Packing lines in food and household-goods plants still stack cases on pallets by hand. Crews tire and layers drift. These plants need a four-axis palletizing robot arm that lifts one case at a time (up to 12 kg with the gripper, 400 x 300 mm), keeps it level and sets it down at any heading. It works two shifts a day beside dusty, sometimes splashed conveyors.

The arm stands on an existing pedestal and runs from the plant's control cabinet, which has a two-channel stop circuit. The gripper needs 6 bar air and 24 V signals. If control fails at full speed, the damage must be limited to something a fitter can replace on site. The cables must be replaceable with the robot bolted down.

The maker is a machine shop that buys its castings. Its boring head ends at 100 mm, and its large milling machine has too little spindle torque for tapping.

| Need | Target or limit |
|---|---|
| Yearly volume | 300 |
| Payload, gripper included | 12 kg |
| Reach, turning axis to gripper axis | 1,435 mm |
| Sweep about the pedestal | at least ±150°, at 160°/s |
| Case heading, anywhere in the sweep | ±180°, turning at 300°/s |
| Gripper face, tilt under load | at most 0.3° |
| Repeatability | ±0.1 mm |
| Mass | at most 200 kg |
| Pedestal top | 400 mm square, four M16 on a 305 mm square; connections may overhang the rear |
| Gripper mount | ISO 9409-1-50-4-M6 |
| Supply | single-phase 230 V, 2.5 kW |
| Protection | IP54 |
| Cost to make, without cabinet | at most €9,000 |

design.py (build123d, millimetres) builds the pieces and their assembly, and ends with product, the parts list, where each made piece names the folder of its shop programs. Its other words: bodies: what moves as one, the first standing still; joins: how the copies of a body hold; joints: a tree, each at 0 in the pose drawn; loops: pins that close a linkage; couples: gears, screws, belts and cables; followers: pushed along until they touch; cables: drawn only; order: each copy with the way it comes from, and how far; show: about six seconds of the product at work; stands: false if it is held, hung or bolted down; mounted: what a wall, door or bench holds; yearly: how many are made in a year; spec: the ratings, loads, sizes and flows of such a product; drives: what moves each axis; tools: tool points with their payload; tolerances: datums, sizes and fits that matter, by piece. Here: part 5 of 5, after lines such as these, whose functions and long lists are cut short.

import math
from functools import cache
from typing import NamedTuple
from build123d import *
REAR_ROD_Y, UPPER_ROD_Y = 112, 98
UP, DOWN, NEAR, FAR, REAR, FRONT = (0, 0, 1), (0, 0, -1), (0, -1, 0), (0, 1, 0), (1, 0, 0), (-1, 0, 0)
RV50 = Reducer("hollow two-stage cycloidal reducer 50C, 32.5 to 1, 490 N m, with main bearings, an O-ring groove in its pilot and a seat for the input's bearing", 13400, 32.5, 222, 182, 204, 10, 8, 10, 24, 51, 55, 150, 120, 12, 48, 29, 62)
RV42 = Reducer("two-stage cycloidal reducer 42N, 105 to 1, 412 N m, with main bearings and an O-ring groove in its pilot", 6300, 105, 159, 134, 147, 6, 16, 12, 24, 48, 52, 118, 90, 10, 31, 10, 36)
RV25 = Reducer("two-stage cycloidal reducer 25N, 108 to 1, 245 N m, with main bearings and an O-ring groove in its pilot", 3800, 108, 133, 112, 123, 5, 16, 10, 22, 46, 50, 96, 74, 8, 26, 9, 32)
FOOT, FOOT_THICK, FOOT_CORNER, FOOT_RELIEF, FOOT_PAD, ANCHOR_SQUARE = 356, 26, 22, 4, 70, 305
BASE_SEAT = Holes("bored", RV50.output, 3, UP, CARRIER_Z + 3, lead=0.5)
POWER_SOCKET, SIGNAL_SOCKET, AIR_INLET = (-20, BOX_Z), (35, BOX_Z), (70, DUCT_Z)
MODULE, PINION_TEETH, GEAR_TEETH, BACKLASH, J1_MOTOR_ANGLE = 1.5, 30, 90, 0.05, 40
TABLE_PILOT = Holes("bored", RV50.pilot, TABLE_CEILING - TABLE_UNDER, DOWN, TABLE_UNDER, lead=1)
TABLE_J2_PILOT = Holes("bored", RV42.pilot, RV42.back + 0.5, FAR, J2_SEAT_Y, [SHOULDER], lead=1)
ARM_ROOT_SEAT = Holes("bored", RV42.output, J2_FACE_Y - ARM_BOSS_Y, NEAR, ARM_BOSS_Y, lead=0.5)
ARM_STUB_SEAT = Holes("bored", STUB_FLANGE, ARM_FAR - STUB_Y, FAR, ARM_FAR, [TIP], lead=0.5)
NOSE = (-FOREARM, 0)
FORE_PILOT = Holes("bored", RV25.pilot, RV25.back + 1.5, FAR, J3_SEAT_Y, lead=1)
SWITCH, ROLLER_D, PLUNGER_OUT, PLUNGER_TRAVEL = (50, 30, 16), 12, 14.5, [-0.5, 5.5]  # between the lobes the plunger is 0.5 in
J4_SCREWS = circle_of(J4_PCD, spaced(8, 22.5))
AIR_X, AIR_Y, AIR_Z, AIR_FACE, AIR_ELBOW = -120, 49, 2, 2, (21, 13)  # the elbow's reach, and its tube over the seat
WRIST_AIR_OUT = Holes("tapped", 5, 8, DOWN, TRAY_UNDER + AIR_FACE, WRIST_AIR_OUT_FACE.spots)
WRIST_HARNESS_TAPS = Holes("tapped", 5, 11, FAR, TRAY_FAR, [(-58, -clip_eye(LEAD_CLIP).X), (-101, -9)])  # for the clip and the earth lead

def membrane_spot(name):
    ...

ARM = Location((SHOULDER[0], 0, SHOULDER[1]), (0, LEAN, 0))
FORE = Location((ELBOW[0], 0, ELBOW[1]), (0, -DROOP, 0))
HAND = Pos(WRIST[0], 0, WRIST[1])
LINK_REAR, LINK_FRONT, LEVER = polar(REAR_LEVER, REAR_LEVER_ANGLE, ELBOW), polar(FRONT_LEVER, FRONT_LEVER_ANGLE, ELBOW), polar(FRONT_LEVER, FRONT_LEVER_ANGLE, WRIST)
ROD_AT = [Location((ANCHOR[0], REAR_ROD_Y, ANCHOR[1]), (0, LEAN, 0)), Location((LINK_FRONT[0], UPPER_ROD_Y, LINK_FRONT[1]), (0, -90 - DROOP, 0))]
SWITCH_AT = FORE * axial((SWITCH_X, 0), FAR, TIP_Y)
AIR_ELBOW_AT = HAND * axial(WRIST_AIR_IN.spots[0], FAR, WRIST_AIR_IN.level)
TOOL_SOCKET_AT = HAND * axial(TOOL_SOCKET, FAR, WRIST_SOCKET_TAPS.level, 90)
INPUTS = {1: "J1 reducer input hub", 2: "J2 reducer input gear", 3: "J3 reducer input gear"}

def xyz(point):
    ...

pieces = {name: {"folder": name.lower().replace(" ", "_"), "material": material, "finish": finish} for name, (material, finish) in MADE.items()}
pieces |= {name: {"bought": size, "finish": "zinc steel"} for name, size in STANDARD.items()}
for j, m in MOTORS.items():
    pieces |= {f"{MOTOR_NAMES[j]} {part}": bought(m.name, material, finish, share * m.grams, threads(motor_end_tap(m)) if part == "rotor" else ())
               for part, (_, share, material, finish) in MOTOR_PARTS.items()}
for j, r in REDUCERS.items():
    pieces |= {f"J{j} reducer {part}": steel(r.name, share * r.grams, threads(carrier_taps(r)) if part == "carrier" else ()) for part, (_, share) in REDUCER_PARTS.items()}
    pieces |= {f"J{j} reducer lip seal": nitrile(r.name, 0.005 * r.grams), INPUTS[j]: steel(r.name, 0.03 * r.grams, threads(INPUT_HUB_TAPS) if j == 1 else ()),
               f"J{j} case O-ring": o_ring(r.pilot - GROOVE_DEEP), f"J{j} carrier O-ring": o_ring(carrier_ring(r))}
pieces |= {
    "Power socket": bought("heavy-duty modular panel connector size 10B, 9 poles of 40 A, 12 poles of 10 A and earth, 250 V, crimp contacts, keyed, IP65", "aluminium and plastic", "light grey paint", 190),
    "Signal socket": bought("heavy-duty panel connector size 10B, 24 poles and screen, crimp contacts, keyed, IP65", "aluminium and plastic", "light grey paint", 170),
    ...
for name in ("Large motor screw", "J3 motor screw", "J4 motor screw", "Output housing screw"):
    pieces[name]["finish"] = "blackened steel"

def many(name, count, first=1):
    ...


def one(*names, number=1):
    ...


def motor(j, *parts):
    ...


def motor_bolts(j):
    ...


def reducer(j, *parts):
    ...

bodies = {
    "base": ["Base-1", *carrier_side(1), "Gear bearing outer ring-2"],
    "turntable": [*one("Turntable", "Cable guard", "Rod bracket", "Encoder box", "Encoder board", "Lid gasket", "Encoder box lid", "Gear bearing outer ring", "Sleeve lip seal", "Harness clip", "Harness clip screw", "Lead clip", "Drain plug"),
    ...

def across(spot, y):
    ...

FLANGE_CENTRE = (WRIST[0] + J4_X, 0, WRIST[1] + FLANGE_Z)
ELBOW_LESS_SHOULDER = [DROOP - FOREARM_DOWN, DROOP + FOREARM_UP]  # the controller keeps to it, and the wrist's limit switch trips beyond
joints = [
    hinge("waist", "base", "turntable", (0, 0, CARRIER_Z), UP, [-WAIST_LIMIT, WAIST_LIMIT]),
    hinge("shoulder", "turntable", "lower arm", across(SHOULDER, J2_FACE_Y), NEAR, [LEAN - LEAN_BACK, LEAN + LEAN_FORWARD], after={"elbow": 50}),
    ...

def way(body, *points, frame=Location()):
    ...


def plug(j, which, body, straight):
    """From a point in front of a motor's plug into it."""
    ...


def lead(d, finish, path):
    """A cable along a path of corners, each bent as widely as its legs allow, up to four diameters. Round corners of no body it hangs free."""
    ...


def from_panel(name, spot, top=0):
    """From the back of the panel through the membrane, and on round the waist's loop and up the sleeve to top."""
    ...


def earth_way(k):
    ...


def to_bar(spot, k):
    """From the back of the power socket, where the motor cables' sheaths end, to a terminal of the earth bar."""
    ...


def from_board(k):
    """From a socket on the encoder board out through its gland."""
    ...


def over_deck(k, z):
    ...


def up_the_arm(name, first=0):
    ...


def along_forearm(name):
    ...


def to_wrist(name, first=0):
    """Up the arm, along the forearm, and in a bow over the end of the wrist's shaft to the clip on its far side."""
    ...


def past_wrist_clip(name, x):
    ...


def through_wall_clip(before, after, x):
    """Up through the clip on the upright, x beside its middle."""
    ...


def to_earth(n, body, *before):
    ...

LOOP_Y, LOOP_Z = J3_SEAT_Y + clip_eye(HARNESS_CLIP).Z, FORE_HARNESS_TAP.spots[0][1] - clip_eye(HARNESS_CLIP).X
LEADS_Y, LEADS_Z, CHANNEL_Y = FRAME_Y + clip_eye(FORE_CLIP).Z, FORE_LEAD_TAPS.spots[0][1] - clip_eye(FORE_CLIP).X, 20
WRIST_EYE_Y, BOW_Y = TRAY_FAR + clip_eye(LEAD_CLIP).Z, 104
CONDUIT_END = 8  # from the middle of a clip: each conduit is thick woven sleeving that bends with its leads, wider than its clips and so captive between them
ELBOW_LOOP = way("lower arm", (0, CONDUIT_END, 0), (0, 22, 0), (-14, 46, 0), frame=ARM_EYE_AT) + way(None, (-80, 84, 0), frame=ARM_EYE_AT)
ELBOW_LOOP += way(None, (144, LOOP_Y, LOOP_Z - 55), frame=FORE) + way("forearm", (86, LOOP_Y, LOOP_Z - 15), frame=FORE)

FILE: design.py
# Down the channel and through a clip, so that the leads lie still at the cover's edge.
FOREARM_WAY = way("forearm", (-40, LOOP_Y, 78), (-106, 54, 19), (-166, CHANNEL_Y, 0), (-404, CHANNEL_Y, 0), (-434, LEADS_Y, LEADS_Z - 2), (-452, LEADS_Y, LEADS_Z), (-478, LEADS_Y, LEADS_Z), frame=FORE)
# The bow crosses the pivot's axis, so the wrist's swing bends it and hardly pulls: it is 225 long between clips that are 198 apart at most.
# It settles on the shaft's nut and the switch's edge, and so has a conduit too, from where the switch's lead leaves it.
WRIST_LOOP = way(None, (NOSE[0] + 42, BOW_Y, 0), frame=FORE) + way("wrist", (-3, BOW_Y, 0), (-39, WRIST_EYE_Y, 0), (-80, WRIST_EYE_Y, 0), frame=HAND)
WRIST_CONDUIT = way("forearm", (-488, LEADS_Y + 8, LEADS_Z), frame=FORE) + WRIST_LOOP[:-1] + way("wrist", (WRIST_HARNESS_TAPS.spots[0][0] + CONDUIT_END, WRIST_EYE_Y, 0), frame=HAND)
POWER_SPOTS = {"J1": (-20, 62), "J2": (-28, 72), "J3": (-12, 80), "J4": (-20, 88)}
GREY, DARK, GREEN = "light grey rubber", "black rubber", "green rubber"
# Rails, all from the controller's cabinet (1 x 230 V, 2.5 kW), where each has its fuse or electronic limit: four drives' outputs, 3 x 230 V, 7 A lasting and 20 A peak for J1 and J2,
# 4 A and 12 A for J3, 1.6 A and 5 A for J4; 24 V 3 A for the brakes, one output each; 5 V 0.6 A for the encoders; 24 V 1.5 A for the tool. The stop buttons and the wrist's limit switch, in two channels, take the drives' torque off and drop the brake outputs.
# Power socket: motor and brake of J1 and of J2 (4 x 1.5 + 2 x 0.5 each), of J3 (4 x 0.75 + 2 x 0.34) and of J4 (4 x 0.5 + 2 x 0.25); the phases of J1 to J3 have the 40 A poles, J4 and the brakes those of 10 A.
# Its earth contact feeds the bar on the panel. The earth core of each motor's cable leaves its sheath behind the socket for a terminal of its own on that bar;
# base, turntable, lower arm, forearm and wrist have a lead of 2.5 mm2 from it and a screw each, on a spot that is left bare.
# Signal socket: 5 V and four RS-485 pairs in one screened trunk to the encoder board, which adds its 3.6 V backup cell; from there one screened lead to each encoder.
# The screens are carried across the board on pins of their own, and each encoder reports its motor's thermal protector, on which the drive trips. From the same socket, 24 V, three inputs and three outputs (8 x 0.25) go to the tool socket on the wrist,
# and the two channels of the stop circuit (4 x 0.34, 24 V) to the limit switch and back; a key switch in the cabinet bridges them to jog off the cam. That takes 22 of the 24 poles.
# Air inlet: a 6 mm tube to the gripper's port under the wrist. All leads are torsion-rated robot cable, and lie loose and greased in the waist's sleeve.
cables = [
    lead(9, DARK, from_panel("J1", POWER_SPOTS["J1"], 320) + way("turntable", (44, -74, 296)) + plug(1, 0, "turntable", 36)),
    lead(9, DARK, from_panel("J2", POWER_SPOTS["J2"], 297) + through_wall_clip(-26, 44, 2.3) + plug(2, 0, "turntable", 38)),
    lead(7, GREY, from_panel("J3", POWER_SPOTS["J3"], 322) + up_the_arm("J3") + way("forearm", (-10, 54, 80), (-10, -15, 78), (52, -17, 72), (92, -52, -6), frame=FORE) + plug(3, 0, "forearm", 26)),
    lead(6.5, GREY, from_panel("J4", POWER_SPOTS["J4"], 320) + to_wrist("J4") + past_wrist_clip("J4", -94) + way("wrist", (-84, 82, 44), (-50, 66, 76), frame=HAND) + plug(4, 0, "wrist", 26)),
    lead(7, DARK, from_panel("signal", (35, 100), 324) + way("turntable", (56, -70, 274)) + from_board(0)[::-1]),
    lead(5, DARK, from_board(4) + way("turntable", (120, 0, 270)) + plug(1, 1, "turntable", 110)),
    lead(5, DARK, over_deck(3, 258) + through_wall_clip(-30, 30, -4.3) + plug(2, 1, "turntable", 110)),
    lead(5, GREY, over_deck(2, 257) + up_the_arm("J3 encoder", 1) + way("forearm", (0, 52, 78), (0, -12, 77), (60, -13, 74), (98, -62, 10), frame=FORE) + plug(3, 1, "forearm", 30)),
    lead(5, GREY, over_deck(1, 253) + to_wrist("J4 encoder", 1) + past_wrist_clip("J4 encoder", -86) + way("wrist", (-74, 72, 70), (-54, 66, 123), frame=HAND) + plug(4, 1, "wrist", 20)),
    lead(6, GREY, from_panel("air", AIR_INLET, 328) + to_wrist("air") + past_wrist_clip("air", -72) + way("wrist", *[(AIR_ELBOW[0] + x, 0, AIR_ELBOW[1]) for x in (8, 0)], frame=AIR_ELBOW_AT)),
    lead(4, GREEN, to_bar((-28, 108), 7)),
    *[lead(3, GREEN, to_bar(spot, k)) for k, spot in enumerate(POWER_SPOTS.values(), 2)],
    lead(4, GREEN, from_panel("base", earth_way(6)) + way("base", (136, *membrane_spot("base"))) + to_earth(0, "base", (45, 0, 2.5))),
    lead(4, GREEN, from_panel("turntable", earth_way(0), 294) + to_earth(1, "turntable", (48, 0, 26), (34, 0, 2.5))),
    lead(4, GREEN, from_panel("lower arm", earth_way(8), 314) + up_the_arm("lower arm")[:5] + way("lower arm", (0, 124, 0), frame=ARM) + to_earth(4, "lower arm", (36, 0, 28), (36, 0, 2.5))),
    lead(4, GREEN, from_panel("forearm", earth_way(9), 312) + up_the_arm("forearm") + way("forearm", (-48, 52, 84), frame=FORE) + to_earth(2, "forearm", (40, 0, 2.5))),
    lead(4, GREEN, from_panel("wrist", earth_way(1), 310) + to_wrist("wrist") + past_wrist_clip("wrist", -70) + to_earth(3, "wrist")),
    lead(5, GREY, from_panel("tool", (35, 76), 316) + to_wrist("tool") + past_wrist_clip("tool", -101) + way("wrist", (18, 0, 10), (8, 0, 10), frame=TOOL_SOCKET_AT)),
    lead(5, GREY, from_panel("switch", (35, 64), 326) + up_the_arm("switch") + along_forearm("switch") + way("forearm", *[(SWITCH[0] + x, 0, SWITCH[2] / 2) for x in (10, 0)], frame=SWITCH_AT)),
    lead(22, GREY, ELBOW_LOOP),  # the elbow's conduit
    lead(17, GREY, WRIST_CONDUIT),
]


# ---------------------------------------------------------------- order of assembly
def put(copies, out=None, travel=60, frame=Location()):
    heading = {"from": xyz((Rot(*frame.orientation) * Pos(*out)).position), "travel": travel} if out else {}
    return {"put": [copies] if isinstance(copies, str) else copies, **heading}


def in_turn(copies, out, travel=60, frame=Location()):
    return [put(copy, out, travel, frame) for copy in copies]


def group(name, *steps):
    return {"group": name, "steps": list(steps)}


def bearing(name, n=1):
    return one(f"{name} outer ring", f"{name} inner ring", number=n)


def sealed_reducer(j, out):
    return group(f"J{j} reducer", put(reducer(j)), put(f"J{j} case O-ring-1", tuple(-c for c in out), 40))


def rod_group(n):
    ends = [step for hand, out in (("Right", DOWN), ("Left", UP)) for step in (
        put(f"{hand}-hand jam nut-{n}", out, 30, ROD_AT[n - 1]), put(one(f"{hand}-hand rod end eye", f"{hand}-hand rod end ball", number=n), out, 25, ROD_AT[n - 1]))]
    return group(f"rod {n}", put(f"Levelling rod-{n}"), *ends)


def pinned(copy, n, head):
    tail = tuple(-c for c in head)
    return [put(copy, head, 100), *in_turn(one("Pin washer", "Pin nut", number=n), tail, 30)]


# The harness is drawn through base and sleeve before the waist's motor goes on, and up the arm as that grows; each clip, bush and cover is closed on it. Cables have no step here
order = [
    put("Base-1"), *in_turn(one("Stop pin", "Stop buffer"), UP, 70), put("Sump plug-1", FAR), put("J1 carrier O-ring-1", UP),
    sealed_reducer(1, DOWN),
    group("waist input", put(f"{INPUTS[1]}-1"), put(bearing("Gear bearing", 2), DOWN), put("Centre gear-1", UP), put(many("Centre gear screw", 6), UP), put(bearing("Gear bearing"), UP)),
    group("waist gearing", put("@J1 reducer"), put("@waist input", UP, 70)),
    group("waist", put("Turntable-1"), *[put(copy, FAR) for n in (1, 2) for copy in one("Shoulder pin", "Shoulder buffer", number=n)],
          *in_turn(one("Sleeve lip seal", "Wave spring"), DOWN, 80), put("@waist gearing", DOWN, 80), put(many("J1 case screw", 8), DOWN)),
    put("@waist", UP, 80), put(many("J1 carrier screw", 9), DOWN, 120),
    group("sleeve", put("Cable sleeve-1"), put("Sleeve O-ring-1", UP, 150)),
    put("@sleeve", DOWN, 260), put(many("Sleeve screw", 4), DOWN, 120), *in_turn(one("Earth terminal", "Earth screw", "Base clip", "Base clip screw", "Loop hanger") + ["Base clip screw-2"], DOWN, 120),
    *in_turn(["Lead clip-1", "Harness clip screw-3", "Standoff-1", "Waist clip-1", "Base clip screw-3"], REAR, 20),
    group("J1 motor", put(motor(1)), *in_turn(one("Large motor O-ring", "Pinion", "End washer", "Pinion screw"), DOWN)),
    put("@J1 motor", UP, 70),  # with 24 V on its brake, so that the pinion turns into mesh
    put(motor_bolts(1), UP, 260), put(one("Grease nipple", "Drain plug", "Harness clip"), UP), put("Harness clip screw-1", UP),
    *in_turn(one("Earth terminal", "Earth screw", number=2), UP), put("Stop cover-1", UP, 10), put(many("Stop cover screw", 2), UP, 12),
    put("Grease nipple-2", REAR, 20),
    sealed_reducer(2, FAR), put("@J2 reducer", FAR, 100), put(many("J2 case screw", 16), FAR, 100),
    group("J2 motor", put(motor(2)), *in_turn(["Large motor O-ring-2", f"{INPUTS[2]}-1", "J2 input screw-1"], FAR, 80)),
    put("@J2 motor", NEAR, 120), put(motor_bolts(2), NEAR, 260),
    put(many("Bracket dowel", 2), FAR, 30), put("Rod bracket-1", FAR, 30), put(many("Bracket screw", 3), FAR),
    group("arm", put("Lower arm-1"), put("Drain plug-2", DOWN, 15, ARM), put("Drain plug-3", UP, 15, ARM), *in_turn(one("Stop pin", "Stop buffer", number=2) + one("Cable bush", "J2 carrier O-ring", "J3 carrier O-ring"), NEAR)),
    put("@arm", FAR), put(many("J2 carrier screw", 9), FAR, 110), *in_turn(one("Earth terminal", "Earth screw", number=5), FAR, 80), *in_turn(["Harness clip-3", "Harness clip screw-6"], NEAR, 20),
    sealed_reducer(3, FAR),
    group("J3 motor", put(motor(3)), *in_turn(one(INPUTS[3], "J3 input screw"), FAR, 110)),
    group("forearm", put("Forearm-1"), put("@J3 reducer", FAR), put(many("J3 case screw", 16), FAR), put("J3 motor O-ring-1", NEAR), put("@J3 motor", NEAR, 140), put(motor_bolts(3), NEAR, 220),
          put("Grease nipple-3", REAR, 30, FORE), *in_turn(one("Harness clip", "Harness clip screw", number=2) + one("Earth terminal", "Earth screw", number=3) + ["Forearm clip-1", "Harness clip screw-5"], FAR),
          put(bearing("Wrist bearing"), NEAR, 30), put("Wrist spacer-1", FAR), put(bearing("Wrist bearing", 2), FAR, 30), put("Wrist lip seal-2", FAR, 20), *in_turn(one("Wrist lip seal", "Wrist collar"), NEAR, 20)),
    put("@forearm", NEAR, 80), put(many("J3 carrier screw", 9), FAR), put("Stub shaft-1", FAR), put(many("Stub screw", 6), FAR),
    # Both cups are pressed into the link on the bench, its hub standing on the anvil; the cones slide onto the stub.
    group("link", put("Elbow link-1"), put("Link bearing outer ring-2", FAR, 40), put(bearing("Link bearing"), NEAR, 30), put("Link lip seal-1", NEAR, 20)),
    put("@link", FAR), put("Link bearing inner ring-2", FAR, 40), *in_turn(one("Stub lock nut", "Link end cap"), FAR, 30),
    group("cap", put("Bearing cap-1"), put("Flange lip seal-1", DOWN, 20)),
    group("wrist output", put("Output housing-1"), put(bearing("Crossed roller bearing"), DOWN, 20), *in_turn(["Bearing cap O-ring-1", "@cap"], DOWN, 20), put(many("Bearing cap screw", 8), DOWN, 20), put("Tool flange-1", DOWN, 20), put("Output hub-1", UP),
          put(one("Circular spline", "Flexspline"), UP), put(many("Circular spline screw", 12), UP), put(many("Flexspline screw", 8), UP), *in_turn(one("Adapter O-ring", "Motor adapter"), UP, 30)),
    group("wrist", put("Wrist body-1"), put("@wrist output", DOWN, 40), put(many("Output housing screw", len(J4_SCREWS)), DOWN),
          *in_turn(["Lead clip-2", *one("Harness clip screw", "Earth terminal", "Earth screw", "Grease nipple", number=4), "Air fitting-1", "Tool socket-1", many("Tool socket screw", 2)], FAR, 20), put("Drain plug-4", REAR, 20)),
    put("@wrist", FRONT, 80), put("Wrist sleeve-1", FAR), put("Wrist shaft-1", NEAR, 150), *in_turn(one("Pin washer", "Pin nut", number=5), FAR, 30),
    put(one("Limit switch body", "Limit switch plunger"), FAR, 40), put(many("Limit switch screw", 2), FAR, 40),
    rod_group(1), put("@rod 1", REAR, 80), put(many("Short spacer", 2), REAR), *pinned("Short pin-1", 1, NEAR), *pinned("Short pin-2", 2, NEAR),
    rod_group(2), put("Long spacer-2", FAR), put("@rod 2", UP), put("Long spacer-1", UP), *pinned("Long pin-1", 3, FAR), *pinned("Long pin-2", 4, NEAR),
    group("J4 motor", put(motor(4)), *in_turn(one("Wave generator", "Wave generator screw"), DOWN, 40)),
    put("J4 motor O-ring-1", UP), put("@J4 motor", UP, 180), put(motor_bolts(4), UP, 150),
    *in_turn(one("Duct membrane", "Connector box"), REAR), put(many("Duct screw", 4), REAR, 200),
    group("encoder box", put("Encoder box-1"), put(many("Cable gland", 5), FRONT, 20)),
    put("@encoder box", REAR), put(many("Encoder box screw", 4), REAR, 90), put("Encoder board-1", REAR, 70), put(many("Board screw", 4), REAR, 70),
    put("Lid gasket-1", REAR, 20), put(many("Spacer ring", 4, 7), REAR, 20), put("Encoder box lid-1", REAR, 20), put(many("Lid screw", 4), REAR, 20),
    group("panel", put("Connector panel-1"), put(one("Power socket", "Signal socket", "Air inlet"), REAR, 30), put(many("Socket screw", 8), REAR, 40),
          put("Earth bar-1", FRONT, 20), put(many("Earth bar screw", 2), FRONT, 30)),
    put("Panel gasket-1", REAR, 30), put(many("Spacer ring", 6), REAR, 20), put("@panel", REAR, 30), put(many("Panel screw", 6), REAR, 20),
    put("Channel cover-1", FAR, 10), put(many("Channel cover screw", 6), FAR, 12), put("Arm cover-1", FAR, 10), put(many("Arm cover screw", 6), FAR, 12),
    put("Base cover-1", FAR, 10), put(many("Base cover screw", 4), FAR, 12),
    group("hub cover", put("Hub cover-1"), put("Hub grommet-1", FAR, 10)),
    put("@hub cover", FAR, 10), put(many("Hub cover screw", 4), FAR, 12), put("Cable guard-1", NEAR, 90), put(many("Guard screw", 2), UP, 30),
]


def drive(joint, j, rated, peak, speed):
    return {"joint": joint, "by": motor(j, "stator", "rotor"), "rated": rated, "peak": peak, "speed": speed, "brake": True}


def gauged(*seats):
    """Seats too large for the boring head: they are milled, gauged on the machine and cut again to H7."""
    return {"general": "ISO 2768-mK", "features": [{"at": xyz(seat.mouths(-2)[0]), "d": seat.d, "size": "H7"} for seat in seats]}


def geared(rotor, joint, ratio, driver, driven):
    return {"follows": rotor, "drive": joint, "ratio": ratio, "between": one(driver, driven), "unit": True}


product = {
    "name": "Four-axis palletizing robot arm, 12 kg",
    "yearly": 300,
    "pieces": pieces,
    "bodies": bodies,
    # Dowels (m6), the gear bearings' journals (k5) and the seals are drawn at their nominal size; the first two are set with retaining compound
    "joins": [[a, b, "press"] for a, b in (
        *[(f"Bracket dowel-{n}", "Turntable-1") for n in (1, 2)], *[(f"Link bearing outer ring-{n}", "Elbow link-1") for n in (1, 2)],
        *[(f"{name}-{n}", "Forearm-1") for name in ("Wrist bearing outer ring", "Wrist lip seal") for n in (1, 2)],
        ("Sleeve lip seal-1", "Turntable-1"), ("Gear bearing inner ring-1", "Centre gear-1"), ("Gear bearing inner ring-2", f"{INPUTS[1]}-1"),
        *[pair for n in (1, 2) for pair in ((f"Shoulder pin-{n}", "Turntable-1"), (f"Shoulder buffer-{n}", f"Shoulder pin-{n}"))], ("Stop pin-1", "Base-1"), ("Stop pin-2", "Lower arm-1"), *[(f"Stop buffer-{n}", f"Stop pin-{n}") for n in (1, 2)],
        ("Link lip seal-1", "Elbow link-1"), ("Link end cap-1", "Elbow link-1"), ("Flange lip seal-1", "Bearing cap-1"), ("Cable bush-1", "Lower arm-1"))],
    "joints": joints,
    "loops": [{"between": ["rear rod", "elbow link"], "at": xyz(across(LINK_REAR, REAR_ROD_Y)), "axis": list(FAR)},
              {"between": ["upper rod", "wrist"], "at": xyz(across(LEVER, UPPER_ROD_Y)), "axis": list(FAR)}],
    "couples": [geared("waist input", "waist", -RV50.ratio, INPUTS[1], "J1 reducer crankshaft"),
                {"follows": "waist rotor", "drive": "waist input", "ratio": -GEAR_TEETH / PINION_TEETH, "between": one("Pinion", "Centre gear")},
                geared("shoulder rotor", "shoulder", RV42.ratio, INPUTS[2], "J2 reducer crankshaft"),
                geared("elbow rotor", "elbow", -RV25.ratio, INPUTS[3], "J3 reducer crankshaft"),
                geared("flange rotor", "flange", -50, "Wave generator", "Flexspline")],
    "followers": [{"joint": "switch plunger", "between": one("Limit switch plunger", "Wrist body"), "toward": -1}],
    # Each rating is the lower of the reducer's own, and motor x ratio x efficiency (waist 0.77, shoulder and elbow 0.8, flange 0.75).
    "drives": [drive("waist", 1, 405, 1050, 180), drive("shoulder", 2, 412, 1029, 170), drive("elbow", 3, 164, 490, 220), drive("flange", 4, 24, 56, 375)],
    "tools": [{"on": "Tool flange-1", "at": xyz(FLANGE_CENTRE), "payload_kg": 12}],
    "cables": cables,
    "order": order,
    "show": [
        {"move": {"shoulder": 76, "elbow": 42}, "seconds": 1.2},
        {"move": {"shoulder": 40, "elbow": 45}, "seconds": 0.7},
        {"move": {"waist": 100, "shoulder": 45, "elbow": 65, "flange": -190}, "seconds": 1.2},
        {"move": {"shoulder": 92, "elbow": 85}, "seconds": 0.9},
        {"move": {"shoulder": 50, "elbow": 62}, "seconds": 0.7},
        {"move": {"waist": 0, "shoulder": 0, "elbow": 0, "flange": 0}, "seconds": 1.3}],
    "tolerances": {"Base": gauged(BASE_SEAT), "Turntable": gauged(TABLE_PILOT, TABLE_J2_PILOT), "Lower arm": gauged(ARM_ROOT_SEAT, ARM_STUB_SEAT), "Forearm": gauged(FORE_PILOT)},
    "stands": False,
    "mounted": ["Base-1"],
    "spec": {"grams": 175000, "volts": 230, "watts": 2500, "ip": 54, "mates": [["Tool flange-1", "PCD 50"], ["Base-1", f"holes {ANCHOR_SQUARE}"]],
             "controller_limits": {"elbow - shoulder": ELBOW_LESS_SHOULDER},
             "loads": [{"on": "Tool flange-1", "newtons": 118, "way": list(DOWN), "at": xyz(FLANGE_CENTRE)}],
             # The gripper's air, from where the tube ends on the wrist; its valve is in the cabinet or on the gripper
             "flows": [{"of": "air", "bar": 6, "bore": 2.5, "in": xyz((AIR_ELBOW_AT * Pos(AIR_ELBOW[0] - 4, 0, AIR_ELBOW[1])).position), "out": xyz((HAND * WRIST_AIR_OUT.places(-2)[0]).position)}]},
}
